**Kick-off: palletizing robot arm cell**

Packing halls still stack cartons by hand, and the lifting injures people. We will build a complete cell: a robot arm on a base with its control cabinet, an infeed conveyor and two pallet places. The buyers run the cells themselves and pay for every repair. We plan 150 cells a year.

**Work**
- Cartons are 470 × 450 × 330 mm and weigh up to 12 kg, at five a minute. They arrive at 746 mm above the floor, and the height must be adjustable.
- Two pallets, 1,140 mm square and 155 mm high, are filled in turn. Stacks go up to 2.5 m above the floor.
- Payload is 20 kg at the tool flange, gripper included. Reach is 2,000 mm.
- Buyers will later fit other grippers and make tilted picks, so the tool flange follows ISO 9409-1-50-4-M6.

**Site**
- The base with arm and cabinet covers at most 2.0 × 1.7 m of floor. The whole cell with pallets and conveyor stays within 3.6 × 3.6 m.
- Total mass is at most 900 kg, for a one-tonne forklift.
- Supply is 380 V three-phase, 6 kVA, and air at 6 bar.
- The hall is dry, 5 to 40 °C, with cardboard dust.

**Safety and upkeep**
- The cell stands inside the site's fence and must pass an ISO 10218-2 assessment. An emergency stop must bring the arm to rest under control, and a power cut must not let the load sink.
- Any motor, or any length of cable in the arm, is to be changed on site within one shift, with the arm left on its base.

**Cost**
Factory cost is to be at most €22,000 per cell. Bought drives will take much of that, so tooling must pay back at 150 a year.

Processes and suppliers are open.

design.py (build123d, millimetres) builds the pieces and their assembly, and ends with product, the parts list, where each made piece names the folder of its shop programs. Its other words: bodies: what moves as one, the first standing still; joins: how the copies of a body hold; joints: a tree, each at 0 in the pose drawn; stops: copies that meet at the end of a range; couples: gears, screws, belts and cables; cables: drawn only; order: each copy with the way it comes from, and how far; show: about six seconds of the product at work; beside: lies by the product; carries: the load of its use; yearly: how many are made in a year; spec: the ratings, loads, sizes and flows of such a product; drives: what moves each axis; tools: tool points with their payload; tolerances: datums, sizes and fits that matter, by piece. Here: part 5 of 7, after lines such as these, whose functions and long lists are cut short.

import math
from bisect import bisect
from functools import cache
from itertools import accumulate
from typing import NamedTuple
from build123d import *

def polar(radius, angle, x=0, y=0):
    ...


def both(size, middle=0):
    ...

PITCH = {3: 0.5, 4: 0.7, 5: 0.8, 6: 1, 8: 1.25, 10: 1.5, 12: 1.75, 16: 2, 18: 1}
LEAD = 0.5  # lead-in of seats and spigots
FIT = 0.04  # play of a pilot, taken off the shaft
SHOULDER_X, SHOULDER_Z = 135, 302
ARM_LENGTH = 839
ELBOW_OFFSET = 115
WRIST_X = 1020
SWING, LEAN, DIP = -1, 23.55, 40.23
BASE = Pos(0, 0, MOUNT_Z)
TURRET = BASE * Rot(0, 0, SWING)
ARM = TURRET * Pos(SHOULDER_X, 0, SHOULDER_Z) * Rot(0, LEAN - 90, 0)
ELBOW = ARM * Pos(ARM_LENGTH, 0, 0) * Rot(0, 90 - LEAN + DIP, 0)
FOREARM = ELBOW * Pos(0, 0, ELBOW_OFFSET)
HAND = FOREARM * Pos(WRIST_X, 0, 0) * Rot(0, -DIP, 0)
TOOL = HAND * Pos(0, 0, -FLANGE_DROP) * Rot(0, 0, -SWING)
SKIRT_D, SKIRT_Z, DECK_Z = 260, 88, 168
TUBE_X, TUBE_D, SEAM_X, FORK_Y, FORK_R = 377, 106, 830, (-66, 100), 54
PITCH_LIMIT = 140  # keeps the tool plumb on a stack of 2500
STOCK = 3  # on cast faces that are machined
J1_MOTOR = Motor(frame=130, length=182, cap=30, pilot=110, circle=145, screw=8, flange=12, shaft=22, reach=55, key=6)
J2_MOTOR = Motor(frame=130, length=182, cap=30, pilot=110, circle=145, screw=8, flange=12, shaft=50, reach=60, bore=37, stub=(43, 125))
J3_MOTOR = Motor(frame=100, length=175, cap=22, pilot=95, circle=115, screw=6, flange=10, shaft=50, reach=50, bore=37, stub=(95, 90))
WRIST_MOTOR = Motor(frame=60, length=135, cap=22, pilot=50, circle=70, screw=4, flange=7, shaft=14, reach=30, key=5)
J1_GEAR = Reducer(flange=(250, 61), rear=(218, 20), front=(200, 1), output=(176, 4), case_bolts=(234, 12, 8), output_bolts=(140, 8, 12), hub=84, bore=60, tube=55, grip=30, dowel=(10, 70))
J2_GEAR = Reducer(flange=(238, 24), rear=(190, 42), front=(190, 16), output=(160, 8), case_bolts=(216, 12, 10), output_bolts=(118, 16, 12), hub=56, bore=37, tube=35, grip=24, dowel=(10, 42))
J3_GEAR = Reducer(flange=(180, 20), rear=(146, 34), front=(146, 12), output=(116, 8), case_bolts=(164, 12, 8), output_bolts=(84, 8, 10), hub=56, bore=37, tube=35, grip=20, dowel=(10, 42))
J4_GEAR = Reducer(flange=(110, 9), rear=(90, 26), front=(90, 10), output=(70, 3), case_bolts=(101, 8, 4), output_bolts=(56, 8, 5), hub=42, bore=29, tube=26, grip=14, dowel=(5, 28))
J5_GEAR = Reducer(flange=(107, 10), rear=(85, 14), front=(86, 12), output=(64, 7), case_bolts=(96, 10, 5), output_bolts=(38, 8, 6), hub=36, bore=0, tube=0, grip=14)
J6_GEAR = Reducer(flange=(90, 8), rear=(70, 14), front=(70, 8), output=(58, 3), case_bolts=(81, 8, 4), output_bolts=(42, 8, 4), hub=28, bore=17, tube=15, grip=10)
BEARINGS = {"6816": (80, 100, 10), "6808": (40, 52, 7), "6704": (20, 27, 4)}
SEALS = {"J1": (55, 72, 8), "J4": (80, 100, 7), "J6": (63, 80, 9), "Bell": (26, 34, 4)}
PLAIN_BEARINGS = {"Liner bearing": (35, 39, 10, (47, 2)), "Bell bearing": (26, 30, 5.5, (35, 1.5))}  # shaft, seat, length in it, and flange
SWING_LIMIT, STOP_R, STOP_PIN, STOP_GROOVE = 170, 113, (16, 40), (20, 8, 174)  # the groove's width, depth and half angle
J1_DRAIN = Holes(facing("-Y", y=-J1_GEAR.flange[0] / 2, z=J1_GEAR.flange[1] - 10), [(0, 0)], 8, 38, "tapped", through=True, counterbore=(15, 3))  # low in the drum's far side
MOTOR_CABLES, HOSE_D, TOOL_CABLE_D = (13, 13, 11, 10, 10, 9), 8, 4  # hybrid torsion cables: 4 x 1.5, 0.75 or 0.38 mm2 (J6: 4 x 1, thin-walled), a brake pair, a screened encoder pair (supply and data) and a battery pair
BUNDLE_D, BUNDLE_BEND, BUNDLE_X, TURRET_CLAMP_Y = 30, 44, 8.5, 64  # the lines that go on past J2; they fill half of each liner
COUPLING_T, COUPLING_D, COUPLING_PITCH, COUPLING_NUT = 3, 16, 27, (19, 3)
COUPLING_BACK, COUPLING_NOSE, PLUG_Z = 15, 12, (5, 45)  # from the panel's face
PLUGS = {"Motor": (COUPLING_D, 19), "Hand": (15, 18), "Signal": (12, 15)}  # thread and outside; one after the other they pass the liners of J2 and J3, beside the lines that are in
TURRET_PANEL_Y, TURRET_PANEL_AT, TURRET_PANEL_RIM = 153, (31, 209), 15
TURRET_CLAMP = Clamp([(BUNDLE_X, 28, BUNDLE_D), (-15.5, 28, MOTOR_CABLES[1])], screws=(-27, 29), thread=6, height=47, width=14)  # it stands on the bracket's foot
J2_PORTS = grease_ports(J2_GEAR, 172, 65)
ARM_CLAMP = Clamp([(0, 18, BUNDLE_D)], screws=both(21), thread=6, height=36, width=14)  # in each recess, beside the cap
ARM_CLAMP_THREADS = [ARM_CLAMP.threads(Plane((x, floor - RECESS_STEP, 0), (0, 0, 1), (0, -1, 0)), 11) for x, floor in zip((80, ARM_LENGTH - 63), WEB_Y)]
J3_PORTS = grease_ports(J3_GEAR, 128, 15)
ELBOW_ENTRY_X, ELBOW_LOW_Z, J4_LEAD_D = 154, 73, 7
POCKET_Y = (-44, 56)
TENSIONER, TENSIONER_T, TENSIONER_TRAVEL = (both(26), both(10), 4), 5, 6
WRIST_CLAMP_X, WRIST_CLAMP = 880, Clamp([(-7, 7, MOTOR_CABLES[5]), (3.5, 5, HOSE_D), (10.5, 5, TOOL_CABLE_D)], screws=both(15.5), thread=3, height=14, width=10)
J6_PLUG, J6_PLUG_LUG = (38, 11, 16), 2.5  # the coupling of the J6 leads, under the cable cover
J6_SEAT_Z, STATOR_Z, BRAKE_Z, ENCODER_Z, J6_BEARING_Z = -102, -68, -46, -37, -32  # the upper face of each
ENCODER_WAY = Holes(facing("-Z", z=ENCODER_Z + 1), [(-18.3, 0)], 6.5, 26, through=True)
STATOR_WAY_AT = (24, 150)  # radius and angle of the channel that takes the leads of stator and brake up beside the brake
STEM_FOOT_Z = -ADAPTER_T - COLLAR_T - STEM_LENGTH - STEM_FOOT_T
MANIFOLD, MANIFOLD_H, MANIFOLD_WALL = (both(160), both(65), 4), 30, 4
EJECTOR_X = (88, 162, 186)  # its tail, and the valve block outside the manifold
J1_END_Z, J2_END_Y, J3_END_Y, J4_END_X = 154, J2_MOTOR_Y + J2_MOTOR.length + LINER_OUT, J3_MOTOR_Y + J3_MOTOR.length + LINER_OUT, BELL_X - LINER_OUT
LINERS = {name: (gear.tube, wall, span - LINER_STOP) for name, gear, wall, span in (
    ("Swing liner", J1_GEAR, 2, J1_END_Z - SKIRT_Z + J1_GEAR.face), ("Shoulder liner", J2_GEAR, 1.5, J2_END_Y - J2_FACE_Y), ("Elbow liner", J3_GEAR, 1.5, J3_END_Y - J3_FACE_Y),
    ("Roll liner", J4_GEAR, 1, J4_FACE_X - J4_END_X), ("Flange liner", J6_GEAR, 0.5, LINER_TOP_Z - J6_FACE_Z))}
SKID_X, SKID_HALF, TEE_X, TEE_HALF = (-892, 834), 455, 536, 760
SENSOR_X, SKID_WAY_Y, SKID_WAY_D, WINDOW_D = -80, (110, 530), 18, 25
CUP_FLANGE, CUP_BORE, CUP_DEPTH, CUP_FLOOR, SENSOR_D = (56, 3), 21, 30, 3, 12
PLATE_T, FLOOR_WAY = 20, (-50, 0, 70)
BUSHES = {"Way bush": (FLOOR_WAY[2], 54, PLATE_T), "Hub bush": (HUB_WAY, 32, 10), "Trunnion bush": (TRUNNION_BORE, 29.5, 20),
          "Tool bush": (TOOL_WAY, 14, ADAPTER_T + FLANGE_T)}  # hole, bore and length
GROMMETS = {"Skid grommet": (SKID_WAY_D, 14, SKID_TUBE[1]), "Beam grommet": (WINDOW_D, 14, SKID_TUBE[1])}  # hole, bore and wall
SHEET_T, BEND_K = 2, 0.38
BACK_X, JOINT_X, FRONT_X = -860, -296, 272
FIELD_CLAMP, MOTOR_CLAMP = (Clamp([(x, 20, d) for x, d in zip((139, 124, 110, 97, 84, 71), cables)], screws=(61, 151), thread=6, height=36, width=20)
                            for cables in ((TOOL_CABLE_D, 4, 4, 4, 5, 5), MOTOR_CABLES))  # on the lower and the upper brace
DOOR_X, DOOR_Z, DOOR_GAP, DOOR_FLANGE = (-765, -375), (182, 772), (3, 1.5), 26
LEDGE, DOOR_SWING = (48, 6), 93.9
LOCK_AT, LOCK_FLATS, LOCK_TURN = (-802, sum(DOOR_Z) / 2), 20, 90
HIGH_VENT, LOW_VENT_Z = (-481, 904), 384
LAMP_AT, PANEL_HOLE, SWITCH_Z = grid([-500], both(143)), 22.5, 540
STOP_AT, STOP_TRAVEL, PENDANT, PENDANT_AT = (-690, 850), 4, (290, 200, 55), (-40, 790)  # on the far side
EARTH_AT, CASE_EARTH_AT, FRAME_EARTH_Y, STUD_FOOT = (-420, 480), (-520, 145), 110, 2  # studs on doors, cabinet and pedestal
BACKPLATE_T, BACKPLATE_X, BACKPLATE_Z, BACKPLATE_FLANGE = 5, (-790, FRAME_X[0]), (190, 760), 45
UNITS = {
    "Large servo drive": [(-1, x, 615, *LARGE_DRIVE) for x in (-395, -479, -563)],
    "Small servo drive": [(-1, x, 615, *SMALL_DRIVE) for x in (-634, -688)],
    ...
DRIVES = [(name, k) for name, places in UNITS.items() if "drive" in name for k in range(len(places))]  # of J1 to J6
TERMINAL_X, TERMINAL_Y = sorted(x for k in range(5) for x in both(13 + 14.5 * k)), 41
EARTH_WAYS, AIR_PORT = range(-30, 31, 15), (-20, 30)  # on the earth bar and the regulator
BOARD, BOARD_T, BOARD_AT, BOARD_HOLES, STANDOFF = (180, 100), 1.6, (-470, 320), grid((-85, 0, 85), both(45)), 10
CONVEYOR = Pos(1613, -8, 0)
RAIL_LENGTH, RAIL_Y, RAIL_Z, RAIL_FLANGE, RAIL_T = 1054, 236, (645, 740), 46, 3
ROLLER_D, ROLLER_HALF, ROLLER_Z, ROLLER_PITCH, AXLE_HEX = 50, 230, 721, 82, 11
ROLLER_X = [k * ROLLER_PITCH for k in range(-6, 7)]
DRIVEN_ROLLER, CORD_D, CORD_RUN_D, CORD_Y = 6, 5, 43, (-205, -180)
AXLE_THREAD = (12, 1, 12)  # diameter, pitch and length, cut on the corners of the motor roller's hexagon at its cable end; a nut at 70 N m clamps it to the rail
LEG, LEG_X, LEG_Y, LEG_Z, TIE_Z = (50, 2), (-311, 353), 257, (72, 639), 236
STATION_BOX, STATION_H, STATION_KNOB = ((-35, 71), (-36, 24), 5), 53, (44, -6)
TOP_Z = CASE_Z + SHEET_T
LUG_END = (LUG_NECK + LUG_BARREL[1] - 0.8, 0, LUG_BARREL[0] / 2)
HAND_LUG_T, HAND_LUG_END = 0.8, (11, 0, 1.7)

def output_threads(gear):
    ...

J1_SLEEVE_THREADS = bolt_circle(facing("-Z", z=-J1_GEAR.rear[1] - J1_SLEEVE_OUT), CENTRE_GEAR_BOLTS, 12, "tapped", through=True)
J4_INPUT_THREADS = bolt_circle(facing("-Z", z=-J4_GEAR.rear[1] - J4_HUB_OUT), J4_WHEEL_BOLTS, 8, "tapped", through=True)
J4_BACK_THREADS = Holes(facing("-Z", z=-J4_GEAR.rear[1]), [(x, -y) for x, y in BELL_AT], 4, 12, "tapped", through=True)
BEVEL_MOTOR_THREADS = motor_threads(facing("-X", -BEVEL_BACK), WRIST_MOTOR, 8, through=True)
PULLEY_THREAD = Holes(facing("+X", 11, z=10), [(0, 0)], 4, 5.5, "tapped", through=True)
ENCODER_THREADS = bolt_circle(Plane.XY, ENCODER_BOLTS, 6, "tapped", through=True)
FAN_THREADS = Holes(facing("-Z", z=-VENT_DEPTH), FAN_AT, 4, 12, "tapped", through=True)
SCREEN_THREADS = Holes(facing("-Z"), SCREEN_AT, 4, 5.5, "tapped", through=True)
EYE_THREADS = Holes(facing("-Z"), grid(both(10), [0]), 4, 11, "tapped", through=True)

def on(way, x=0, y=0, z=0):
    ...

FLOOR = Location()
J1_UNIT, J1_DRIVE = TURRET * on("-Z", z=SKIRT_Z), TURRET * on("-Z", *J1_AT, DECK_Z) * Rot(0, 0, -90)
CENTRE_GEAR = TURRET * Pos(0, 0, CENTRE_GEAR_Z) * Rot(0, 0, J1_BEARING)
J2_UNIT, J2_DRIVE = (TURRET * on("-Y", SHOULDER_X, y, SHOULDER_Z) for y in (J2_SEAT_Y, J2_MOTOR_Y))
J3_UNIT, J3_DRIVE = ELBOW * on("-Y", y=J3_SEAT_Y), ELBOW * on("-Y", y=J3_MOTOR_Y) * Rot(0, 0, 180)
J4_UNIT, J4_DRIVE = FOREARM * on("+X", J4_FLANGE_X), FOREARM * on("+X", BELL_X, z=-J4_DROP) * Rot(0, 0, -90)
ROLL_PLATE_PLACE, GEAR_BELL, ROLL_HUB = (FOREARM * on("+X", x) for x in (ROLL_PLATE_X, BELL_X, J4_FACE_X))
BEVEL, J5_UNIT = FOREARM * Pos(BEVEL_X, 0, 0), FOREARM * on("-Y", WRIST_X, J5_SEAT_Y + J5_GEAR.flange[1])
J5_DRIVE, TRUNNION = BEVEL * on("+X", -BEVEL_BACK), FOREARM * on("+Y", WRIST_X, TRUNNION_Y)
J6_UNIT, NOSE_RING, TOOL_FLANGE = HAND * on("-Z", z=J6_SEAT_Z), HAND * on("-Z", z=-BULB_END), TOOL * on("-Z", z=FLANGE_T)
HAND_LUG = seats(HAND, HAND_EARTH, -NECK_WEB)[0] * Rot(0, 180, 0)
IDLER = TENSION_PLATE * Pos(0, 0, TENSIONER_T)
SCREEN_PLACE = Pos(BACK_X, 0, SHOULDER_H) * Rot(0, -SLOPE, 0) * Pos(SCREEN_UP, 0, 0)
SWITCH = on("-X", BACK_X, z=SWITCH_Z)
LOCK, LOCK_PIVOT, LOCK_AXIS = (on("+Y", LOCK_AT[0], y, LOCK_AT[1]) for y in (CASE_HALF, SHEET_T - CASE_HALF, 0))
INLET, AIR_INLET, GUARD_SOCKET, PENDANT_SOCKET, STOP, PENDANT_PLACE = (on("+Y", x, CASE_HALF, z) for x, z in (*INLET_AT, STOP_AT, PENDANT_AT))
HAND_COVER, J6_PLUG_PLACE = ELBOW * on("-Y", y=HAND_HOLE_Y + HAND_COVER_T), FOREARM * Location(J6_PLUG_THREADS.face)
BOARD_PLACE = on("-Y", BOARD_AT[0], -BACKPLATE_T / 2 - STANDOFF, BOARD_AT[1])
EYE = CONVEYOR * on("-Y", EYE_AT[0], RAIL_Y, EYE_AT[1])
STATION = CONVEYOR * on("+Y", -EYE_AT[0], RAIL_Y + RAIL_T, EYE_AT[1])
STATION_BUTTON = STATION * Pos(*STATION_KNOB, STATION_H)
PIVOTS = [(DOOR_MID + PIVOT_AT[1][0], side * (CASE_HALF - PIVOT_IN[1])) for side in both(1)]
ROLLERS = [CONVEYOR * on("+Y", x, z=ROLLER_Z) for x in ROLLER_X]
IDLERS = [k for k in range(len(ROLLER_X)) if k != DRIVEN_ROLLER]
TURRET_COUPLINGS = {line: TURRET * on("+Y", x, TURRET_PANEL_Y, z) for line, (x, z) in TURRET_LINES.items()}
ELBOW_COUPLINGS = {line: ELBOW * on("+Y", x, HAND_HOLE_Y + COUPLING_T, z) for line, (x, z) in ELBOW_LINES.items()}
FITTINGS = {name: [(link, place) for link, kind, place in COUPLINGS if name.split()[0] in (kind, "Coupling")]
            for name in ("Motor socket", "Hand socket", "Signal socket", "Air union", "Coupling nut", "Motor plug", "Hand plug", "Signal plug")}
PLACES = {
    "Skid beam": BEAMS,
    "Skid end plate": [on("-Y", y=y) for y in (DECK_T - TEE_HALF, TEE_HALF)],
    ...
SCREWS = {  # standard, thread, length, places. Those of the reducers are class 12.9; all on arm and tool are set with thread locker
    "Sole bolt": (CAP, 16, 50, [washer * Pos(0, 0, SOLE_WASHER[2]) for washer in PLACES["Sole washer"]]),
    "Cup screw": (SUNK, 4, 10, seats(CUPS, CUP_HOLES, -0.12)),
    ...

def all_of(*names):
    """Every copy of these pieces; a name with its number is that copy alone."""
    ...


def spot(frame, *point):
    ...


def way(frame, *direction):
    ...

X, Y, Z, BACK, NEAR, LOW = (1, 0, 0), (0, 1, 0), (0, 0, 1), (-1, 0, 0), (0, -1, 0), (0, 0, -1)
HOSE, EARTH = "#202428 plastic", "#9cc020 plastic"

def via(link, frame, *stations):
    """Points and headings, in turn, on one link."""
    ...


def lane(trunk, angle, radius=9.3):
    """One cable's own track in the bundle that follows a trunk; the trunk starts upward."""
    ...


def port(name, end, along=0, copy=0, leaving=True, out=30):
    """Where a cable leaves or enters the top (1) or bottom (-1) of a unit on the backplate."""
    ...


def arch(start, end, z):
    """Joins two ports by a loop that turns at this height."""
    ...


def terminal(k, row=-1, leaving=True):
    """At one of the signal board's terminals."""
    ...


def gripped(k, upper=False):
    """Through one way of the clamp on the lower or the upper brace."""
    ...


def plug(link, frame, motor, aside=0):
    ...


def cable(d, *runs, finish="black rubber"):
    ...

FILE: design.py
def arm_harness():
    bend, j2_end, j3_end, deck = BUNDLE_BEND, J2_END_Y + 2, J3_END_Y + 2, DECK_Z + STOCK + COUPLING_T + TURRET_CLAMP.ways[0][1]

    def riser(x, y):
        return via("cell", BASE, (x, y, -90), Z, (x, y, -30), Z) + via("turret", TURRET, (x, y, deck - bend), Z)

    def to_clamp(x, y):
        return riser(x, y) + via("turret", TURRET, (x, y + bend, deck), Y, (x, TURRET_CLAMP_Y + 10, deck), Y)

    (x0, y0), (x1, y1) = ((holes.face.origin.X, holes.face.origin.Y - ARM_CLAMP.ways[0][1]) for holes in ARM_CLAMP_THREADS)
    rise, run = Vector(SHOULDER_X - TURRET_PANEL_AT[0], 0, SHOULDER_Z - TURRET_PANEL_AT[1]).normalized(), Vector(ELBOW_ENTRY_X, 0, ELBOW_OFFSET).normalized()
    in_turret = to_clamp(BUNDLE_X, 0)
    in_arm = (via("turret", TURRET, (SHOULDER_X - 50 * rise.X, j2_end + 50, SHOULDER_Z - 50 * rise.Z), rise, (SHOULDER_X, j2_end, SHOULDER_Z), NEAR)
              + via("upper arm", ARM, (0, y0 + bend, 0), NEAR, (bend, y0, 0), X, (x0 + 10, y0, 0), X, (300, -180, -4), X, (620, -148, -4), (10, 1, 0),
                    (x1 - 10, y1, 0), X, (ARM_LENGTH - bend, y1, 0), X, (ARM_LENGTH, y1 + bend, 0), Y)
              + via("elbow", ELBOW, (0, j3_end, 0), Y, (bend * run.X, j3_end + bend, bend * run.Z), run))

    def to_turret(line, angle):
        """Up through J1 and the clamp, to the back of its socket."""
        return lane(in_turret, angle) + via("turret", TURRET_COUPLINGS[line], (0, 0, -COUPLING_BACK), Z)

    def along_arm(line, angle):
        """From the turret's bracket through J2, both clamps and J3, to the elbow's plate or the J3 motor."""
        front, track = (0, 0, COUPLING_NOSE if line == "Air" else PLUG_Z[1]), lane(in_turret + in_arm, angle)[len(in_turret):]
        if line == "J3":
            track[-1:] = via("elbow", ELBOW, (-8, j3_end + 36, -43), LOW, (-8, j3_end, -79), NEAR, (-18, 100, -60), (2, -16, 1)) + plug("elbow", J3_DRIVE, J3_MOTOR, 6)[1:]
        else:
            track += via("elbow", ELBOW_COUPLINGS[line], (0, 0, PLUG_Z[1] + 5), LOW, front, LOW)
        return via("turret", TURRET_COUPLINGS[line], front, Z, (0, 0, PLUG_Z[1] + 5), Z) + track

    def to_forearm(line, angle):
        """From the back of its socket on the elbow, through the roll liner."""
        aside = polar(6.8, angle)
        return via("elbow", ELBOW_COUPLINGS[line], (0, 0, -COUPLING_BACK), LOW) + via("elbow", FOREARM, (J4_END_X - 4, *aside), X) + via("forearm", FOREARM, (TUBE_X + 10, *aside), X)

    def drive(k):
        """From a drive through the clamp on the upper brace, to under the J1 bore."""
        start, held = port(DRIVES[k][0], 1, copy=DRIVES[k][1], out=MOTOR_CLAMP.ways[k][0]), gripped(k, upper=True)
        return start + via("cell", FLOOR, (start[0][1][0] + 40, *held[0][1][1:]), X) + held

    def wrist(k):
        """Along the forearm, and through the clamp in the cheek."""
        z, height, _ = WRIST_CLAMP.ways[k]
        return via("forearm", FOREARM, (550, -10, z), (10, -1, 0), (640, -36.5, z), X, (750, -36.5, z), X, (SEAM_X, -45.5, z), (15, -1, 0), (WRIST_CLAMP_X, POCKET_Y[0] - height, z), X)

    def to_tool(k, x, *coil):
        """On through the trunnion, the flange liner and the stem."""
        z, height, _ = WRIST_CLAMP.ways[k]
        y = POCKET_Y[0] - height
        return (wrist(k) + via("forearm", FOREARM, (WRIST_X - 60, y, z), X, (WRIST_X - 28.5, y, z), X) + via("hand", HAND, (x, -24.5, 4), Y, (x, 0, -20.5), LOW)
                + via("tool", TOOL, (x, 0, -24), LOW, *coil, (x, 0, STEM_FOOT_Z + 11), LOW))

    # In the stem the tool cable is coiled round the hose, which ends in a rotary fitting: so both follow J6 through its range
    coil = [station for k in range(17) for station in ((*polar(16, 90 + 90 * k), -70 - 8 * k), (*polar(25, 180 + 90 * k), -8))]
    # One turn in the forearm gives the J5 cable the slack to be plugged in before the wrist slides home
    slack = via("forearm", FOREARM * on("+X"), (26, 10, 450), (0, 3, 4), *[station for k in range(1, 5) for station in ((*polar(35, 20 + 90 * k), 465 + 20 * k), (*polar(55, 110 + 90 * k), 20))])
    ejector_z, regulator, half = STEM_FOOT_Z - MANIFOLD_H + 11, PLACES["Air regulator"][0], UNITS["Air regulator"][0][3] / 2
    lanes = {"J3": 231, "J4": 93, "J5": 160, "J6": 26, "Air": 327, "Signal": 283}
    motor_runs = [
        riser(-15.5, -9) + via("turret", TURRET, (-12, -19, 238), Z, (-29, 17, 278), (-33, 72, 0)) + plug("turret", J1_DRIVE, J1_MOTOR),
        to_clamp(-15.5, 9) + via("turret", TURRET, (-18, 125, 256), (1, 1, 5), (70, 155, 360), (3, 0, 2)) + plug("turret", J2_DRIVE, J2_MOTOR),
        *[to_turret(line, angle) for line, angle in lanes.items() if line[0] == "J"]]
    return [
        *[cable(d, drive(k), run) for k, (d, run) in enumerate(zip(MOTOR_CABLES, motor_runs))],
        cable(HOSE_D, via("cell", regulator, (half, *AIR_PORT), X), via("cell", FLOOR, (-330, 70, 320), X, (-200, 70, 320), X, (10, 40, 540), Z), to_turret("Air", lanes["Air"]), finish=HOSE),
        cable(TOOL_CABLE_D, terminal(5), gripped(0), via("cell", FLOOR, (30, -30, 700), Z), to_turret("Signal", lanes["Signal"])),
        *[cable(d, along_arm(line, lanes[line])) for line, d in zip(("J3", "J4", "J5", "J6", "Signal"), (*MOTOR_CABLES[2:], TOOL_CABLE_D))],
        cable(HOSE_D, along_arm("Air", lanes["Air"]), finish=HOSE),
        cable(J4_LEAD_D, via("elbow", ELBOW_COUPLINGS["J4"], (0, 0, -COUPLING_BACK), LOW), plug("elbow", J4_DRIVE, WRIST_MOTOR)),
        cable(MOTOR_CABLES[4], to_forearm("J5", 215), slack, via("forearm", FOREARM, (620, 0, 36), X), plug("forearm", J5_DRIVE, WRIST_MOTOR)),
        cable(MOTOR_CABLES[5], to_forearm("J6", 120), wrist(0), via("forearm", J6_PLUG_PLACE, (-J6_PLUG[0] / 2, 0, 10), X)),
        cable(HOSE_D, to_forearm("Air", 30), to_tool(1, -2.2), via("tool", TOOL, (28, 0, ejector_z), X, (EJECTOR_X[0], 0, ejector_z), X), finish=HOSE),
        cable(TOOL_CABLE_D, to_forearm("Signal", 310), to_tool(2, 4.2, (12, 10, -51), LOW, *coil, (-11, 17, -216), LOW), via("tool", TOOL, (34, 8, ejector_z), X, (EJECTOR_X[0], 10, ejector_z), X)),
        cable(HOSE_D, via("cell", AIR_INLET, (0, 0, -24), LOW), via("cell", FLOOR, (-660, 160, 175), (2, 0, 1), (-500, 70, 300), (3, -2, 2)), via("cell", regulator, (-half, *AIR_PORT), X), finish=HOSE),
    ]


def j6_leads():
    """From the coupling in the cheek, through the trunnion, to the earth lug, the stator's winding, the brake's coil and the encoder."""
    radius, angle = STATOR_WAY_AT
    leads = [(4, -3, (-8.5, 1.5), polar(radius + 1.6, angle), STATOR_Z + 4), (2, 0.5, (-5, -4), polar(radius - 2.2, angle), BRAKE_Z), (3, 3.5, (-8.8, 5.6), ENCODER_WAY.points[0], ENCODER_Z)]
    earth = cable(2, via("forearm", J6_PLUG_PLACE, (J6_PLUG[0] / 2, -3, 14), X, (52, -3, 11), X), via("hand", HAND, (-11, -30, -4), Y, (-11, 4, 0), Y),
                  via("hand", HAND_LUG, HAND_LUG_END, BACK), finish=EARTH)
    return [earth] + [cable(d, via("forearm", J6_PLUG_PLACE, (J6_PLUG[0] / 2, across, 10), X, (52, across, 7), X), via("hand", HAND, (x, -30, z), Y, (end_x, -end_y, -19), LOW, (end_x, -end_y, end_z), LOW))
                      for d, across, (x, z), (end_x, end_y), end_z in leads]


def earth_wires():
    """From the bar, which earths the backplate and its units, to the inlet and to each stud."""
    ends = [via(link, lug, (LUG_END[0] + 24, *LUG_END[1:]), BACK, LUG_END, BACK) for link, lug in zip(("right door", "left door", "cell", "cell"), PLACES["Earth lug"])]
    runs = [via("cell", FLOOR, (-365, 120, 380), LOW, (-365, 0, 172), NEAR, (-385, -200, 300), Z) + ends[0],
            via("cell", FLOOR, (-395, 170, 370), Y) + ends[1],
            via("cell", FLOOR, (-400, 130, 330), LOW, (-430, 170, 160), (-1, 1, -1)) + ends[2],
            via("cell", FLOOR, (-375, 185, 310), LOW) + ends[3],
            via("cell", FLOOR, (-440, 150, 330), LOW, (-740, 150, 130), BACK) + via("cell", INLET, (8, 0, -24), Z)]
    return [cable(5, via("cell", PLACES["Earth bar"][0], (0, y, 10), Z, (0, y, 26), Z), run, finish=EARTH) for y, run in zip(EARTH_WAYS, runs)]


def cabinet_wiring():
    over, under, inlet_x = BACKPLATE_Z[1] + 14, BACKPLATE_Z[0] - 14, BOARD_AT[0] + TERMINAL_X[0]

    def link(d, a, b, end, z, copies=(0, 0), out=30):
        return cable(d, arch(port(a, end, 10, copies[0], out=out), port(b, end, -10, copies[1], False, out), z))

    def looped(d, end, out, drives=DRIVES, **finish):
        """From each drive to the next."""
        return [cable(d, arch(start, stop, start[0][1][2] + end * math.dist(start[0][1], stop[0][1]) / 2), **finish) for k, ((a, i), (b, j)) in enumerate(zip(drives, drives[1:]))
                for start, stop in [(port(a, end, 0, i, out=out + k % 2 * d), port(b, end, 0, j, False, out + k % 2 * d))]]

    def to_lock(k, *stations):
        return cable(4, port("Safety relay", 1 if k > 1 else -1, -16, out=34 + 8 * k), via("cell", FLOOR, *stations), via("cell", PLACES["Door catch"][k], (0, 8, 24), NEAR))

    def from_board(d, k, row, *runs):
        x, _, z = terminal(k, row)[0][1]
        return cable(d, terminal(k, row), via("cell", FLOOR, (x, -42 + 8 * row, z + 30), Z), *runs)

    def to_hood(x, y, *last):
        """Up in front of the drives, to a fitting under the hood."""
        return via("cell", FLOOR, (x, -184, 520), Z, (x, -184, 780), Z, (x, y, 900), Z, *last)

    def to_skid(start, k, y, *last):
        return start + gripped(k) + via("cell", FLOOR, (FLOOR_WAY[0], y, 200), LOW, (FLOOR_WAY[0], y, 78), LOW, *last)

    def to_sensor(k, side):
        """A bight under the pedestal lets the sensor's plug come out of the beam."""
        out = (0, side, 0)
        return cable(4, to_skid(terminal(k + 6, 1), k + 1, side * 16, (FLOOR_WAY[0] - 30, side * 16, 50), BACK, (-160, side * 16, 50), BACK, (-190, side * 46, 50), out,
                                (-160, side * 76, 50), X, (SENSOR_X - 30, side * 76, 50), X, (SENSOR_X, side * 106, 50), out), via("cell", PLACES["Pallet sensor"][k], (0, 0, -88), Z))

    def to_conveyor(start, k, aside):
        inner, outer = (y + aside for y in SKID_WAY_Y)
        gap, leg = (TEE_X + SKID_X[1]) / 2 - aside, CONVEYOR.position.X + LEG_X[0] - 32
        return to_skid(start, k, aside, (-10, aside + 8, 50), (4, 1, 0), (TEE_X - 30, inner, 50), X, (gap - 44, inner, 50), X, (gap, inner + 44, 50), Y, (gap, outer - 44, 50), Y,
                       (gap + 44, outer, 50), X, (SKID_X[1] + 10, outer, 50), X, (SKID_X[1] + 100, outer - 30, 4), (2, -1, 0),
                       (leg - 50, 215 + aside, 4), X, (leg, 215 + aside, 60), Z, (leg, 200 + aside, 590), Z)

    return [
        cable(12, via("cell", INLET, (0, 0, -24), LOW), via("cell", FLOOR, (-822, 110, 260), Z, (-826, 0, SWITCH_Z - 30), Z)),
        cable(10, via("cell", FLOOR, (-826, 0, SWITCH_Z + 30), Z, (-826, 40, 720), Z, (-786, 40, 762), X), port("Circuit breaker", 1, -10, leaving=False, out=40)),
        cable(8, arch(port("Circuit breaker", -1), port("Mains filter", -1, leaving=False), 525)),
        link(8, "Mains filter", "Contactor", 1, 745),
        cable(8, arch(port("Contactor", -1), port("Contactor", -1, copy=1, leaving=False), 592)),
        link(8, "Contactor", "Large servo drive", 1, over + 10, (1, 0)),
        link(6, "Braking resistor", "Large servo drive", 1, over - 6, (0, 1)),
        cable(6, port("Contactor", 1, 0, 1, out=64), via("cell", FLOOR, (-500, 64, 740), X, (-480, 64, 715), LOW, (-480, 64, 630), LOW), port("J6 power supply", 1, 20, leaving=False, out=90)),
        cable(6, port("J6 power supply", 1, -15, out=105), via("cell", FLOOR, (-552, 105, 740), Z, (-640, 30, over + 40), (-2, -1, 0)), port("J6 servo drive", 1, 10, leaving=False)),
        *looped(8, 1, 46, DRIVES[:-1]), *looped(5, -1, 70, finish="grey plastic"), *looped(5, -1, 110, finish="green plastic"),
        cable(5, port("Motion computer", 1, -60), port("J6 servo drive", -1, -12, 0, False, 90), finish="green plastic"),
        cable(6, port("Circuit breaker", -1, -16, out=50), port("Power supply", 1, -20, leaving=False, out=50)),
        link(5, "Power supply", "Safety relay", 1, 430),
        link(5, "Power supply", "Motion computer", -1, under, out=50),
        *[cable(4, port("Safety relay", 1, 4 + 8 * k, out=60), via("cell", FLOOR, (-591 + 8 * k, 60, 545), Z), port("Contactor", -1, 0, k, False, 60)) for k in range(2)],
        cable(4, via("cell", FLOOR, (BACK_X + 46, 28, SWITCH_Z), Y, (-775, 66, SWITCH_Z - 12), (3, 1, -1), (-680, 90, 480), X), port("Safety relay", 1, leaving=False, out=90)),
        cable(6, port("Power supply", -1, 30), via("cell", FLOOR, (-610, 0, under), (1, -1, 0), (inlet_x - 16, -70, 260), Z, (inlet_x, -56, 331), Z), terminal(0, 1, False)),
        cable(5, port("Safety relay", -1, 8), via("cell", FLOOR, (-500, 0, under), (1, -1, 0), (BOARD_AT[0] + TERMINAL_X[9], -50, 252), Z), terminal(9, leaving=False)),
        cable(5, port("Safety relay", -1, -6, out=20), via("cell", FLOOR, (-635, 0, under - 10), (-1, -1, 0)), port("Motion computer", -1, 30, leaving=False), finish="grey plastic"),
        cable(5, via("cell", FLOOR, (-620, -72.5, 376), NEAR, (-565, -105, 368), X), terminal(2, 1, False), finish="grey plastic"),
        cable(3, port("Encoder battery", 1, 20), via("cell", FLOOR, (-480, 20, 560), Z, (-480, 20, 740), Z, (-470, 0, over), NEAR), port("Large servo drive", 1, 20, 1, False)),
        cable(3, terminal(9, 1), via("cell", BOARD_PLACE, (42, 0, 46), (-2, -3, 0)), terminal(5, leaving=False)),
        cable(5, port("Safety relay", 1, -14, out=95), via("cell", FLOOR, (-615, 108, 560), Z, (-615, 108, 730), Z, (-595, 30, over + 20), NEAR), port("Large servo drive", 1, -20, 2, False)),
        cable(6, via("cell", GUARD_SOCKET, (0, 0, -24), LOW), port("Safety relay", -1, -8, leaving=False, out=90)),
        cable(6, via("cell", PENDANT_SOCKET, (0, 0, -24), LOW), port("Safety relay", -1, 8, leaving=False, out=90)),
        cable(5, via("cell", PENDANT_SOCKET, (6, 4, -24), LOW), via("cell", FLOOR, (-606, 20, 141), NEAR), port("Motion computer", -1, 60, leaving=False, out=50), finish="green plastic"),
        cable(8, via("cell", PENDANT_SOCKET, (0, 0, 8), Z, (40, 0, 62), X, (380, 0, 30), X), via("cell", PENDANT_PLACE, (0, 440, 26), NEAR, (0, PENDANT[1] / 2, 26), NEAR)),  # without its 8 m coil
        cable(5, via("cell", STOP, (0, 0, -24), LOW), via("cell", FLOOR, (-650, 130, 720), (1, 0, -5)), port("Safety relay", 1, 14, leaving=False, out=95)),
        to_lock(0, (-665, -20, under - 22), (-1, -2, 0)), to_lock(1, (-660, 105, 205), (-1, 1, 0)),
        to_lock(2, (-690, 104, 540), Z, (-700, 100, 730), Z, (-700, 20, over + 26), NEAR), to_lock(3, (-680, 125, 540), Z, (-700, 135, 690), Z),
        *[from_board(4, k, -1, to_hood(-520 - 6 * k, -150, (x, y, TOP_Z - 24), Z)) for k, (x, y) in zip((6, 7), LAMP_AT)],
        cable(6, port("Motion computer", 1, 30), to_hood(-650, -120)[:2], via("cell", SCREEN_PLACE, (0, -60, -36), Z)),
        *[cable(3, port("Power supply", 1, 25 + 5 * side, out=100), via("cell", FLOOR, (-600, 130, 700), Z, (-590, 120, 900), (0, side, 2), (-570, side * 190, 930), (1, side, 0),
                                                                      (HIGH_VENT[0] - 60, side * 205, 930), X)) for side in both(1)],
        *[to_sensor(k, side) for k, side in enumerate(both(1))],
        cable(4, to_conveyor(terminal(8, 1), 3, 0), via("cell", EYE, (0, -10, 30), Y), finish="grey plastic"),
        cable(5, to_conveyor(terminal(8), 4, 4.5), via("cell", CONVEYOR, (-290, 204, 628), X, (-110, 250, 628), (1, 1, 0), (-20, 305, 675), (1, 0, 2),
                                                      (0, RAIL_Y + RAIL_T + AXLE_THREAD[2], ROLLER_Z), NEAR), finish="grey plastic"),
        cable(5, to_conveyor(port("Safety relay", -1, 16, out=60) + via("cell", FLOOR, (-470, 0, under - 12), (1, -1, 0), (-375, -71, 250), Z), 5, -4.5),
              via("cell", CONVEYOR, (-290, 195, 628), X, (60, 195, 628), X, (170, 296, 648), (3, 0, 1), (260, 266, 684), X), via("cell", STATION, (STATION_BOX[0][0], -8, 27), X), finish="yellow plastic"),
    ]


# ---- The list of pieces
YELLOW, CREAM, BLACK, WHITE, GREEN, MOTOR_BLACK = "#f2d02e paint", "#f3f2dc paint", "#2b2b29 paint", "#f4f4f4 paint", "#a6dca0 paint", "#242426 paint"
S235, DC01, ALLOY, AL, CAST_AL = "mild steel S235", "steel DC01", "alloy steel 42CrMo4", "aluminium 6061-T6", "aluminium A356"
J1_RATIO, J2_RATIO, J3_RATIO, J4_RATIO, J5_RATIO, J6_RATIO = 36.75, 161, 141, 80, 100, 50


def made(material, finish, *names):
    return {name: {"folder": name.lower().replace(" ", "_"), "material": material, "finish": finish} for name in names}


def bought(what, finish, grams=None, *tapped, **more):
    threads = [{"male": False, "d": holes.d, "pitch": PITCH[holes.d], "from": spot(Location(holes.face), x, y, 0), "to": spot(Location(holes.face), x, y, -holes.depth)}
               for holes in tapped for x, y in holes.points]
    return {"bought": what, "finish": finish} | ({"grams": grams} if grams else {}) | ({"threads": threads} if threads else {}) | more


def thread(male, d, pitch, start, end):
    return {"male": male, "d": d, "pitch": pitch, "from": [0, 0, start], "to": [0, 0, end]}


def servo(joint, what, grams):
    shares = {"housing": (MOTOR_BLACK, 0.22), "stator": ("copper", 0.4), "rotor": ("bright steel", 0.2), "brake": ("grey steel", 0.14), "encoder": (MOTOR_BLACK, 0.04)}
    return {f"{joint} motor {part}": bought(f"AC servo motor with 24 V brake and absolute encoder, {what}", finish, round(grams * share)) for part, (finish, share) in shares.items()}


def reducer(joint, gear, what, grams, finish="grey steel", case=(), hub=()):
    return {f"{joint} reducer case": bought(what, finish, round(0.49 * grams), *case), f"{joint} reducer input": bought(what, "bright steel", round(0.04 * grams), *hub),
            f"{joint} reducer output": bought(what, "grey steel", round(0.47 * grams), output_threads(gear))}


def ball_bearing(joint, size, grams):
    what = "thin section ball bearing {} 2RS, {} x {} x {}".format(size, *BEARINGS[size])
    return {f"{joint} bearing {part} ring": bought(what, "bright steel", grams * share) for part, share in (("inner", 0.25), ("outer", 0.75))}


def diamond_pin(d, length, grams):
    return bought(f"hardened diamond locating pin {d} x {length}, shank m6, head {d - FIT:g}", "bright steel", grams, material="steel")


def screw_finish(name):
    return "zinc steel" if name in ("Rail screw", "Guide screw", "Top screw", "Cover screw", "Seam screw", "Hub cap screw") else "blackened steel"


MAIN_SWITCH, BEVEL_BOX = "emergency-off main switch, 3 poles 400 V 25 A, two auxiliary contacts", "spiral bevel gearbox 52, 1 to 1, 4 N m"
EMERGENCY_STOP = "emergency stop button 40, latching, two opening contacts 24 V 2 A"
STOP_STATION = "control station: emergency stop button 40, latching, two opening contacts 24 V 2 A"
KEY_LOCK = "quarter-turn key lock M22 x 1.5 with square spindle 8; the key comes out only when it is locked"
SERVO_DRIVE = "servo drive 400 V {}, with its own rectifier and brake chopper, safe stop, safe speed and position limits, and a two-pole brake output"
FRAMELESS = "frameless servo motor 60 x 14, potted, 48 V, 200 W, 0.64 N m at 8 A"
SLIM_BRAKE, KIT_ENCODER = "spring-applied brake 0.5 N m, 24 V, sliding hub 22 with a flat", "absolute multi-turn encoder 19 bit, press-on hub 20"
BELT_IDLER, RING_TERMINAL = "plain belt idler 20 x 11 on ball bearings, stud M5", "crimp ring terminal M6, yellow, 4-6 mm2"
ROLLER, MOTOR_ROLLER, LEVELLER = "conveyor roller 50 x 460, two grooves, sprung hexagon axle 11", "motor roller 50 x 460, 24 V 35 W, 3.7 A at most, two grooves", "levelling foot 100, M16 x 100"
PIECES = {
    **made(S235, BLACK, "Skid deck", "Skid front tube", "Skid cross tube", "Skid rear tube", "Skid beam", "Skid end plate", "Bolt pad"),
    **made(S235, CREAM, "Pedestal sole", "Rear post", "Front post", "Brace", "Pedestal head", "Door ledge"),
    **made(DC01, CREAM, "Side panel", "Front panel", "Pedestal top", "Cabinet right side", "Cabinet left side", "Cabinet hood", "Door"),
    **made(S235, "zinc steel", "Backplate"),
    **made("FR4", "green plastic", "Signal board"),
    **made("structural steel S355", YELLOW, "Foot"),
    **made("ductile iron", YELLOW, "Turret", "Upper arm"),
    **made(CAST_AL, YELLOW, "Elbow housing", "Forearm", "Wrist fork", "Pitch housing"),
    **made("PA12", YELLOW, "Shoulder cap", "Elbow cap", "Cable cover", "Belt cover"),
    **made(AL, YELLOW, "Roll plate", "Nose ring"),
    **made(AL, "aluminium", "Gear bell"),
    **made("case-hardening steel 16MnCr5", "bright steel", "Centre gear", "Swing pinion", "Roll gear", "Roll pinion"),
    **made("steel C45", "blackened steel", "Trunnion", "Rotor shaft"),
    **made("steel C45", YELLOW, "Roll hub"),
    **made(ALLOY, "blackened steel", "Tool flange"),
    **made("stainless steel 304", "stainless steel", *LINERS),
    **made(S235, "blackened steel", "Tension plate"),
    **made(AL, BLACK, "Tool adapter", "Stem collar", "Stem", "Stem foot"),
    **made(AL, "aluminium", "Manifold", "Vacuum head"),
    **made("aluminium 5052-H32", "aluminium", "Suction plate"),
    **made("foam", "#b4b2b6 foam", "Suction pad"),
    **made(S235, WHITE, "Conveyor leg", "Leg plate", "Leg nut", "Long tie", "Cross tie", "Side rail"),
    **made(S235, GREEN, "Guide", "End stop"),
    **made("aluminium 5052-H32", YELLOW, "Hand cover"),
    **made("stainless steel 304", "stainless steel", "Gear lid"),
    **made("acetal (POM)", "white plastic", "Liner guide"),
    **made(AL, "aluminium", "Stator sleeve"),
    **made("steel C45", "blackened steel", "Stop slide", "Sensor cup"),
    **made("stainless steel 304", "stainless steel", "Stop rod", "Crush tube"),
    **made(S235, YELLOW, "Stop cover", "Coupling bracket"),
    **made("aluminium 5052-H32", YELLOW, "Coupling plate"),
    **made(S235, "zinc steel", "Backplate stay", "Lock bar", "Lock cam"),
    **made(S235, CREAM, "Door keeper"),
    **servo("J1", "130 frame, 2 kW, 9.5 N m, to 4500 rpm", 10500),
    **servo("J2", "130 frame, hollow shaft 37 with spline, 3 kW, 12.5 N m, to 5000 rpm", 11500),
    **servo("J3", "100 frame, hollow shaft 37 with spline, 1.5 kW, 5.4 N m, to 5000 rpm", 6300),
    **servo("J4", "60 frame, 400 W, 1.27 N m, to 6000 rpm", 1800),
    **servo("J5", "60 frame, 400 W, 1.27 N m, to 6000 rpm", 1800),
    **reducer("J1", J1_GEAR, "hollow cycloidal reducer 100C, 36.75 to 1, 980 N m", 19500, YELLOW, case=[J1_DRAIN], hub=[J1_SLEEVE_THREADS]),
    **reducer("J2", J2_GEAR, "hollow cycloidal reducer 160, 161 to 1, 1600 N m", 20000, "blackened steel", case=[J2_PORTS]),
    **reducer("J3", J3_GEAR, "hollow cycloidal reducer 60, 141 to 1, 600 N m", 8900, "blackened steel", case=[J3_PORTS]),

    **reducer("J4", J4_GEAR, "strain wave reducer, hollow unit 25, 80 to 1, 63 N m", 2100, case=[J4_BACK_THREADS], hub=[J4_INPUT_THREADS]),
    **reducer("J5", J5_GEAR, "strain wave reducer, high-torque unit 25 with input shaft, 100 to 1, 87 N m, 204 peak", 1700),
    **reducer("J6", J6_GEAR, "strain wave reducer, hollow unit 20, 50 to 1, 25 N m", 1000),
    **ball_bearing("J4", "6816", 150),
    **ball_bearing("J5", "6808", 34),
    **ball_bearing("J6", "6704", 6),
    **{f"{joint} seal": bought("rotary shaft seal {} x {} x {}, NBR".format(*size), "black rubber", 25 if size[0] > 50 else 3, material="rubber NBR") for joint, size in SEALS.items()},
    **{name: bought(f"flanged polymer plain bearing {shaft} x {seat} x {length + flange[1]:g}", "dark grey plastic", material="PA6") for name, (shaft, seat, length, flange) in PLAIN_BEARINGS.items()},
    "Bevel case": bought(BEVEL_BOX, "aluminium", 480, BEVEL_MOTOR_THREADS),
    "Bevel input": bought(BEVEL_BOX, "bright steel", 90),
    "Bevel output": bought(BEVEL_BOX, "bright steel", 110),
    "Pulley": bought("timing pulley 3GT, 30 teeth, 9 mm belt, bore 12, two flanges", "aluminium", 22, PULLEY_THREAD),
    "Plain pulley": bought("timing pulley 3GT, 30 teeth, 9 mm belt, bore 12, without flanges", "aluminium", 19, PULLEY_THREAD),
    "Timing belt": bought("timing belt 531-3GT-9", "black rubber", 11, material="rubber", flexible=True),
    "J6 motor stator": bought(FRAMELESS, "copper", 210),
    "J6 motor rotor": bought(FRAMELESS, "nickel", 58),
    "J6 brake": bought(SLIM_BRAKE, "grey steel", 130, ENCODER_THREADS),
    "J6 brake disc": bought(SLIM_BRAKE, "bright steel", 25),
    "J6 encoder": bought(KIT_ENCODER, "black plastic", 15),
    "J6 encoder disc": bought(KIT_ENCODER, "bright steel", 12),
    "J6 wave washer": bought("wave washer 22.6 x 26.6, 2 high when free", "bright steel", 0.3),  # drawn as the room that it fills
    "Hand earth lug": bought("crimp ring terminal M4, bare, 0.5-1 mm2", "tin", 0.5, material="copper, tinned"),
    "Idler stud": bought(BELT_IDLER, "zinc steel", 16, threads=[thread(True, 5, PITCH[5], 0, LEAD - TENSIONER_T)]),
    "Idler roller": bought(BELT_IDLER, "bright steel", 18),
    "Hatch plug": bought("ribbed hole plug 40", "#f2d02e plastic", 8, material="rubber"),
    "Anchor plug": bought("flush ribbed hole plug 25", "#2b2b29 plastic", 2, material="rubber"),
    "J6 plug": bought("keyed hybrid coupling with latch, 4 poles 60 V 15 A and 6 signal poles", "black plastic", 14),
    **{f"{kind} {part}": bought(f"keyed {what}, {sort}", finish, grams, threads=threads)
       for kind, what in (("Motor", "hybrid connector M16, 4 poles 630 V 16 A and 6 signal poles"), ("Hand", "hybrid connector M15, 4 poles 60 V 15 A and 6 signal poles"),
                          ("Signal", "connector M12, 5 poles 24 V")) for part, sort, finish, grams, threads in (
           ("socket", "panel socket", "nickel", 25, [thread(True, COUPLING_D, 1, -COUPLING_T, PLUG_Z[0] - 1), thread(True, PLUGS[kind][0], 1, PLUG_Z[0] - 1, COUPLING_NOSE)]),
           ("plug", "cable plug", "black plastic", 25, [thread(False, PLUGS[kind][0], 1, PLUG_Z[0], COUPLING_NOSE)]))},
    "Air union": bought("bulkhead push-in union for hose 8, M16 x 1", "nickel", 22, threads=[thread(True, COUPLING_D, 1, -COUPLING_T, COUPLING_NOSE)]),
    "Coupling nut": bought("panel nut M16 x 1", "nickel", 3, threads=[thread(False, COUPLING_D, 1, 0, COUPLING_NUT[1])]),
    **{name: bought("slit rubber grommet {} x {}, {} mm panel".format(*size), "black rubber", material="rubber") for name, size in GROMMETS.items()},
    **{name: bought("slit cable grommet {} x {} x {}, ribbed".format(*size), "black rubber", material="rubber") for name, size in BUSHES.items()},
    "Edge guard": bought("push-on end grommet for tube 35", "black rubber", 4, material="rubber"),
    "Roll edge guard": bought("push-on end grommet for tube 26", "black rubber", 3, material="rubber"),
    "Swing edge guard": bought("push-on end grommet for tube 55", "black rubber", 6, material="rubber"),
    **{f"{place} cable clamp": bought(f"split strain relief clamp, {len(clamp.ways)} ways", "black plastic", material="PA6")
       for place, clamp in (("Field", FIELD_CLAMP), ("Motor", MOTOR_CLAMP), ("Turret", TURRET_CLAMP), ("Arm", ARM_CLAMP), ("Wrist", WRIST_CLAMP))},  # both halves are drawn as one
    "Sealing ring": bought("copper sealing ring DIN 7603 8 x 14 x 1", "copper", 1, material="copper"),
    "Port ring": bought("ORING 15x1.5", "black rubber", material="rubber NBR"),
    "Head ring": bought("O-ring 370 x 2, NBR", "black rubber", 4, material="rubber NBR"),
    "Ejector": bought("multi-stage vacuum ejector 440 l/min with rotary inlet, 24 V solenoid valve, timed blow-off, vacuum switch and silencer", "#9a9a9e plastic", 260),
    "Air regulator": bought("air filter and regulator with gauge and bracket, 0.5 to 8 bar, for hose 8", "grey plastic", 280),
    "Earth bar": bought("earth terminal bar, five ways to 10 mm2", "brass", 200),
    "Earth stud": bought("earth weld stud M6 x 14 with flange", "zinc steel", 5, material="steel", threads=[thread(True, 6, PITCH[6], STUD_FOOT, 14)]),
    "Earth lug": bought(RING_TERMINAL, "tin", 1.87, material="copper, tinned"),
    "Earth sleeve": bought(RING_TERMINAL, "yellow plastic", 0.19, material="pvc"),
    "Earth nut": bought("ISO7040 M6", "zinc steel"),
    "Filter vent": bought("snap-in filter vent 150 x 150 for a 125 cut-out", "#d8d6d8 plastic", 150, FAN_THREADS, material="ABS"),
    "Fan": bought("fan 120 x 25, 24 V 4 W", "black plastic", 160),
    "Fan guard": bought("finger guard for a fan 120", "black plastic", 14),
    "Touch screen": bought("touch panel 12 inch, 24 V 15 W", "#b4b4b8 plastic", 1700, SCREEN_THREADS),
    "Green lamp": bought("dome signal lamp 68, green, 24 V 2 W", "#35b52c plastic", 90, threads=[thread(True, 22, 1.5, 0, -24)]),
    "Red lamp": bought("dome signal lamp 68, red, 24 V 2 W", "#d81e28 plastic", 90, threads=[thread(True, 22, 1.5, 0, -24)]),
    "Mains inlet": bought("keyed panel connector, 5 poles 400 V 20 A", "nickel", 70, threads=[thread(True, 22, 1.5, 0, -24)]),
    "Air inlet": bought("bulkhead air coupling for hose 8", "nickel", 70, threads=[thread(True, 22, 1.5, 0, -24)]),
    "Guard socket": bought("keyed panel connector, 12 poles 24 V", "nickel", 60, threads=[thread(True, 22, 1.5, 0, -24)]),
    "Pendant socket": bought("keyed panel connector, 19 poles 24 V", "nickel", 60, threads=[thread(True, 22, 1.5, 0, -24)]),
    "Teach pendant": bought("teach pendant 8 inch, 24 V 10 W, with emergency stop, three-position enabling switch, mode key and a holding magnet", "dark grey plastic", 1200),
    "Stop body": bought(EMERGENCY_STOP, "#f2dc1e plastic", 45, threads=[thread(True, 22, 1.5, 0, -24)]),
    "Stop button": bought(EMERGENCY_STOP, "#d8201c plastic", 15),
    "Station box": bought(STOP_STATION, "#e2e2e0 plastic", 240, EYE_THREADS),
    "Station button": bought(STOP_STATION, "#d8201c plastic", 15),
    "Panel nut": bought("panel nut M22 x 1.5", "nickel", 10, threads=[thread(False, 22, 1.5, 0, 5)]),
    "Main switch knob": bought(MAIN_SWITCH, "#d8201c plastic", 50),
    "Main switch plate": bought(MAIN_SWITCH, "#f2dc1e plastic", 50, threads=[thread(True, 22, 1.5, 0, -24)]),
    "Main switch body": bought("contact block of the main switch, 3 poles 400 V 25 A", "grey plastic", 180, threads=[thread(False, 22, 1.5, -SHEET_T, -26)]),
    "Large servo drive": bought(SERVO_DRIVE.format("3 kW, 27 A peak"), "dark grey plastic", 2700),
    "Small servo drive": bought(SERVO_DRIVE.format("750 W, 8 A peak"), "dark grey plastic", 1300),
    "J6 servo drive": bought("servo drive 48 V DC, 10 A, 20 A peak, with brake chopper and resistor, safe stop, safe speed and position limits, and a two-pole brake output", "dark grey plastic", 900),
    "J6 power supply": bought("enclosed isolating power supply (PELV), 400 V to 48 V 10 A, 15 A for 4 s", "aluminium", 900),
    "Motion computer": bought("motion computer with soft PLC and fieldbus, 24 V 30 W", "aluminium", 1500),
    "Circuit breaker": bought("circuit breaker, 3 poles 400 V 16 A", "white plastic", 360),
    "Mains filter": bought("mains filter, three-phase 400 V 16 A", "zinc steel", 900),
    "Contactor": bought("contactor, 3 poles 400 V 18 A, coil 24 V", "grey plastic", 450),
    "Braking resistor": bought("braking resistor 50 ohm 300 W in a slotted guard, with thermal switch", "aluminium", 800),
    "Power supply": bought("enclosed power supply, 400 V to 24 V 20 A, with fused outputs", "aluminium", 1500),
    "Safety relay": bought("configurable two-channel safety relay 24 V, with instant and delayed outputs of 6 A and monitored reset", "yellow plastic", 350),
    "Encoder battery": bought("encoder battery 3.6 V in its fused holder", "black plastic", 80),
    "Standoff": bought("hexagon standoff M3 x 10, male and female", "brass", 2, threads=[thread(True, 3, 0.5, 0, -6), thread(False, 3, 0.5, STANDOFF, STANDOFF - 7)]),
    "Door catch": bought("magnetic door lock with contact, 24 V 3 W, 400 N; 20 N without power", "zinc steel", 300),
    "Lock barrel": bought(KEY_LOCK, "chrome", 45, threads=[thread(True, 22, 1.5, 0, -24)]),
    "Lock plug": bought(KEY_LOCK, "chrome", 45),
    "Lock pivot": bought("weld pin 7.5 x 16 with flange", "zinc steel", 7, material="steel"),
    "Door seal": bought("self-adhesive sealing strip 22 x 3, EPDM", "black rubber", material="rubber EPDM"),
    "Door washer": bought("nylon thrust washer 6.2 x 12 x 1.5", "white plastic", 0.2, material="PA6"),
    "Door wave washer": bought("wave washer 6.2 x 12, 2.5 high when free", "zinc steel", 0.2),  # takes up the welded frame's scatter; drawn as the room that it fills
    "Door pin": bought("grooved pin ISO 8740 6 x 12", "zinc steel", 3, material="steel"),  # its ridges are left out
    "Flange dowel": {"bought": "ISO2338 6x12"},
    "Seam dowel": {"bought": "ISO2338 5x12"},
    "Foot dowel": {"bought": "ISO2338 12x20"},
    "Carrier dowel": diamond_pin(10, 20, 10),
    "Roll dowel": diamond_pin(5, 10, 1.3),
    "Stop pin": bought("hardened dowel pin ISO 8734 16 x 40", "bright steel", 63, material="steel"),
    "Sole washer": bought("ISO7089 M16", "zinc steel"),
    "Pallet sensor": bought("photo-electric sensor M12 x 1 with plug and background suppression, range 10 to 120, 24 V", "black plastic", 40, threads=[thread(True, SENSOR_D, 1, 0, -40)]),
    "Sensor nut": bought("sensor nut M12 x 1", "nickel", 4, threads=[thread(False, SENSOR_D, 1, 0, 4)]),
    "Carton eye": bought("diffuse photo-electric sensor 24 V", "black plastic", 40, EYE_THREADS),
    "Roller": bought(ROLLER, "#3a3c3e plastic", 950),
    "Roller axle": bought(ROLLER, "zinc steel", 420),
    "Motor roller": bought(MOTOR_ROLLER, "#3a3c3e plastic", 950),
    "Motor roller axle": bought(MOTOR_ROLLER, "zinc steel", 1400, threads=[thread(True, *AXLE_THREAD[:2], RAIL_Y + RAIL_T, RAIL_Y + RAIL_T + AXLE_THREAD[2])]),
    "Axle nut": bought("serrated flange nut M12 x 1", "zinc steel", 12, threads=[thread(False, *AXLE_THREAD[:2], 0, 8)]),
    "Round belt": bought("round belt 5 x 275, polyurethane", "black rubber", 7, material="TPU", flexible=True),  # stretched by 9% as fitted
    "Foot pad": bought(LEVELLER, "black plastic", 190),
    "Foot stem": bought(LEVELLER, "zinc steel", 170, threads=[thread(True, 16, 2, 40, 130)]),
    "Foot lock nut": bought("ISO4035 M16", "zinc steel"),
    "Rail nut": bought("ISO7040 M6", "zinc steel"),
    "Guide nut": bought("ISO7040 M6", "zinc steel"),
    "Pallet": bought("nine-foot plastic pallet 1140 x 1140", "#2a7cd4 plastic", 14000, material="HDPE", prop=True),
    "Carton": bought("carton 470 x 450 x 330", "#f6cd88 card", 900, material="card", prop=True),  # drawn empty; its contents count as payload
    **{name: bought(f"{standard} M{d}x{length}", screw_finish(name)) for name, (standard, d, length, _) in SCREWS.items()},
}


# ---- What moves as one, and how
def fixed_motor(joint):
    return [f"{joint} motor {part}" for part in ("housing", "stator", "brake", "encoder", "screw")]


def grease_plugs(*copies):
    return [f"{name}-{k}" for name in ("Sealing ring", "Grease plug") for k in copies]


def fittings(link, *names):
    """The copies of these couplings' parts, or of all, on one link."""
    return [f"{name}-{k + 1}" for name in names or FITTINGS for k, (owner, _) in enumerate(FITTINGS[name]) if owner == link]


def roller_name(k):
    return "Motor roller-1" if k == DRIVEN_ROLLER else f"Roller-{IDLERS.index(k) + 1}"


BODIES = {
    "cell": all_of("Skid deck"),
    "turret": all_of("Turret", "J1 reducer case", "J1 case bolt", "J1 seal", "Stop pin", *grease_plugs(1, 2, 5, 6, 7), "Turret cable clamp", "Turret clamp screw",
                     *fixed_motor("J1"), "J2 reducer case", "J2 case bolt", *fixed_motor("J2"), "Liner bearing-1", "Coupling bracket", *fittings("turret")),
    "J1 input": all_of("J1 reducer input", "Centre gear", "Centre gear screw"),
    "J1 rotor": all_of("J1 motor rotor", "Swing pinion", "Swing pinion screw"),
    "upper arm": all_of("Upper arm", "J2 reducer output", "J3 reducer output", "J2 carrier bolt", "J3 carrier bolt", "Shoulder liner", "Elbow liner", "Shoulder cap", "Elbow cap", "Hub cap screw",
                        "Hub bush", "Edge guard", "Carrier dowel-2", "Carrier dowel-3", "Arm cable clamp", "Arm clamp screw"),
    "J2 rotor": all_of("J2 motor rotor", "J2 reducer input"),
    "elbow": all_of("Elbow housing", "J3 reducer case", "J3 case bolt", *fixed_motor("J3"), "Roll plate", "Roll plate screw", "J4 reducer case", "J4 case screw",
                    "Gear bell", "Gear bell screw", *fixed_motor("J4"), "J4 bearing outer ring", "J4 seal", "Liner bearing-2", "Gear lid", "Bell seal", "Bell bearing",
                    *grease_plugs(3, 4, 8, 9), "Hand cover", "Hand cover screw", "Coupling plate", *fittings("elbow")),
    "J3 rotor": all_of("J3 motor rotor", "J3 reducer input"),
    "J4 input": all_of("J4 reducer input", "Roll gear", "Roll gear screw"),
    "J4 rotor": all_of("J4 motor rotor", "Roll pinion", "Roll pinion screw"),
    "forearm": all_of("Forearm", "Roll hub", "J4 reducer output", "J4 output screw", "Forearm screw", "Roll liner", "J4 bearing inner ring", "Wrist fork", "Seam screw", "Seam dowel",
                      *fixed_motor("J5"), "Bevel case", "Bevel screw", "Timing belt", "J5 reducer case", "J5 case screw", "Trunnion", "Trunnion screw", "Trunnion bush",
                      "J5 bearing inner ring", "Cable cover", "Belt cover", "Cover screw", "Roll edge guard", "Tension plate", "Tension screw", "Idler stud", "Hatch plug",
                      "Wrist cable clamp", "Wrist clamp screw", "Roll dowel", "J6 plug", "J6 plug screw"),
    "J5 idler": all_of("Idler roller"),
    "J5 rotor": all_of("J5 motor rotor", "Bevel input"),
    "J5 cross shaft": all_of("Bevel output", "Pulley-1", "Pulley screw-1"),
    "J5 input": all_of("J5 reducer input", "Plain pulley-1", "Pulley screw-2"),
    "hand": all_of("Pitch housing", "J5 reducer output", "J5 output screw", "J5 bearing outer ring", "J6 bearing outer ring", "J6 encoder", "Encoder screw", "J6 brake", "Brake screw",
                   "J6 motor stator", "Stator sleeve", "J6 reducer case", "J6 case screw", "Nose ring", "Nose screw", "J6 seal", "Liner guide", "J6 wave washer", "Hand earth lug", "Hand earth screw"),
    "J6 rotor": all_of("Rotor shaft", "J6 motor rotor", "J6 brake disc", "J6 encoder disc", "J6 bearing inner ring", "J6 reducer input"),
    "tool": all_of("Tool flange", "J6 reducer output", "J6 output screw", "Flange liner", "Flange dowel", "Tool adapter", "Adapter screw", "Stem collar", "Collar screw", "Stem", "Stem foot",
                   "Head screw", "Manifold", "Ejector", "Ejector screw", "Vacuum head", "Suction plate", "Suction screw", "Suction pad", "Tool bush", "Port ring", "Head ring",
                   "Carton"),  # the carton is held only by the vacuum, and let go on the pallet
    **{f"{side} door": [f"Door-{k}", f"Filter vent-{k + 2}", f"Door seal-{k + 2}", f"Door keeper-{k}", *(f"Earth {part}-{k}" for part in ("stud", "lug", "sleeve", "nut"))] for k, side in ((1, "right"), (2, "left"))},
    "main switch": all_of("Main switch knob"),
    "stop button": all_of("Stop button"),
    "station button": all_of("Station button"),
    "door lock": all_of("Lock bar", "Lock cam", "Lock plug"),
    **{f"roller {k + 1}": [roller_name(k)] for k in range(len(ROLLER_X))},
}


def hinge(name, link, moves, frame, axis, travel=None, **more):
    return {"name": name, "type": "hinge", "on": link, "moves": moves, "at": spot(frame, 0, 0, 0), "axis": way(frame, *axis)} | ({"range": list(travel)} if travel else {}) | more


JOINTS = [
    hinge("J1", "cell", "turret", TURRET * Pos(0, 0, SKIRT_Z / 2), Z, both(SWING_LIMIT, -SWING)),
    hinge("J2", "turret", "upper arm", J2_UNIT, LOW, (-100 - LEAN, 160 - LEAN)),  # the arm's own range; the drives' safe position limits keep it off pedestal and cabinet
    hinge("J3", "upper arm", "elbow", J3_UNIT, LOW, both(160, LEAN - 90 - DIP)),
    hinge("J4", "elbow", "forearm", ROLL_HUB, Z, both(200)),
    hinge("J5", "forearm", "hand", HAND, Y, both(PITCH_LIMIT, DIP - 90)),
    hinge("J6", "hand", "tool", TOOL_FLANGE, LOW, both(450, SWING)),
    *[hinge(name, link, name, frame, axis) for name, link, frame, axis in (
        ("J1 input", "turret", CENTRE_GEAR, Z), ("J1 rotor", "turret", J1_DRIVE, LOW), ("J2 rotor", "turret", J2_DRIVE, LOW), ("J3 rotor", "elbow", J3_DRIVE, LOW),
        ("J4 input", "elbow", J4_UNIT, Z), ("J4 rotor", "elbow", J4_DRIVE, Z), ("J5 input", "forearm", J5_UNIT, LOW), ("J5 cross shaft", "forearm", BEVEL, Y),
        ("J5 rotor", "forearm", J5_DRIVE, Z), ("J5 idler", "forearm", IDLER, Z), ("J6 rotor", "hand", J6_UNIT, LOW))],
    hinge("main switch", "cell", "main switch", SWITCH, Z, (0, 90), holds_by=all_of("Main switch plate", "Main switch knob")),
    hinge("stop button", "cell", "stop button", STOP, LOW, (0, STOP_TRAVEL), type="slide", holds_by=all_of("Stop body", "Stop button")),
    hinge("station button", "cell", "station button", STATION_BUTTON, LOW, (0, STOP_TRAVEL), type="slide", holds_by=all_of("Station box", "Station button")),
    hinge("door lock", "cell", "door lock", LOCK, LOW, (0, LOCK_TURN), holds_by=all_of("Lock barrel", "Lock plug")),
    *[hinge(name, "cell", name, Pos(*PIVOTS[k], DOOR_Z[0]), axis, (0, DOOR_SWING), after={"door lock": LOCK_TURN}) for k, (name, axis) in enumerate((("right door", Z), ("left door", LOW)))],
    *[hinge(f"roller {k + 1}", "cell", f"roller {k + 1}", frame, LOW) for k, frame in enumerate(ROLLERS)],
]
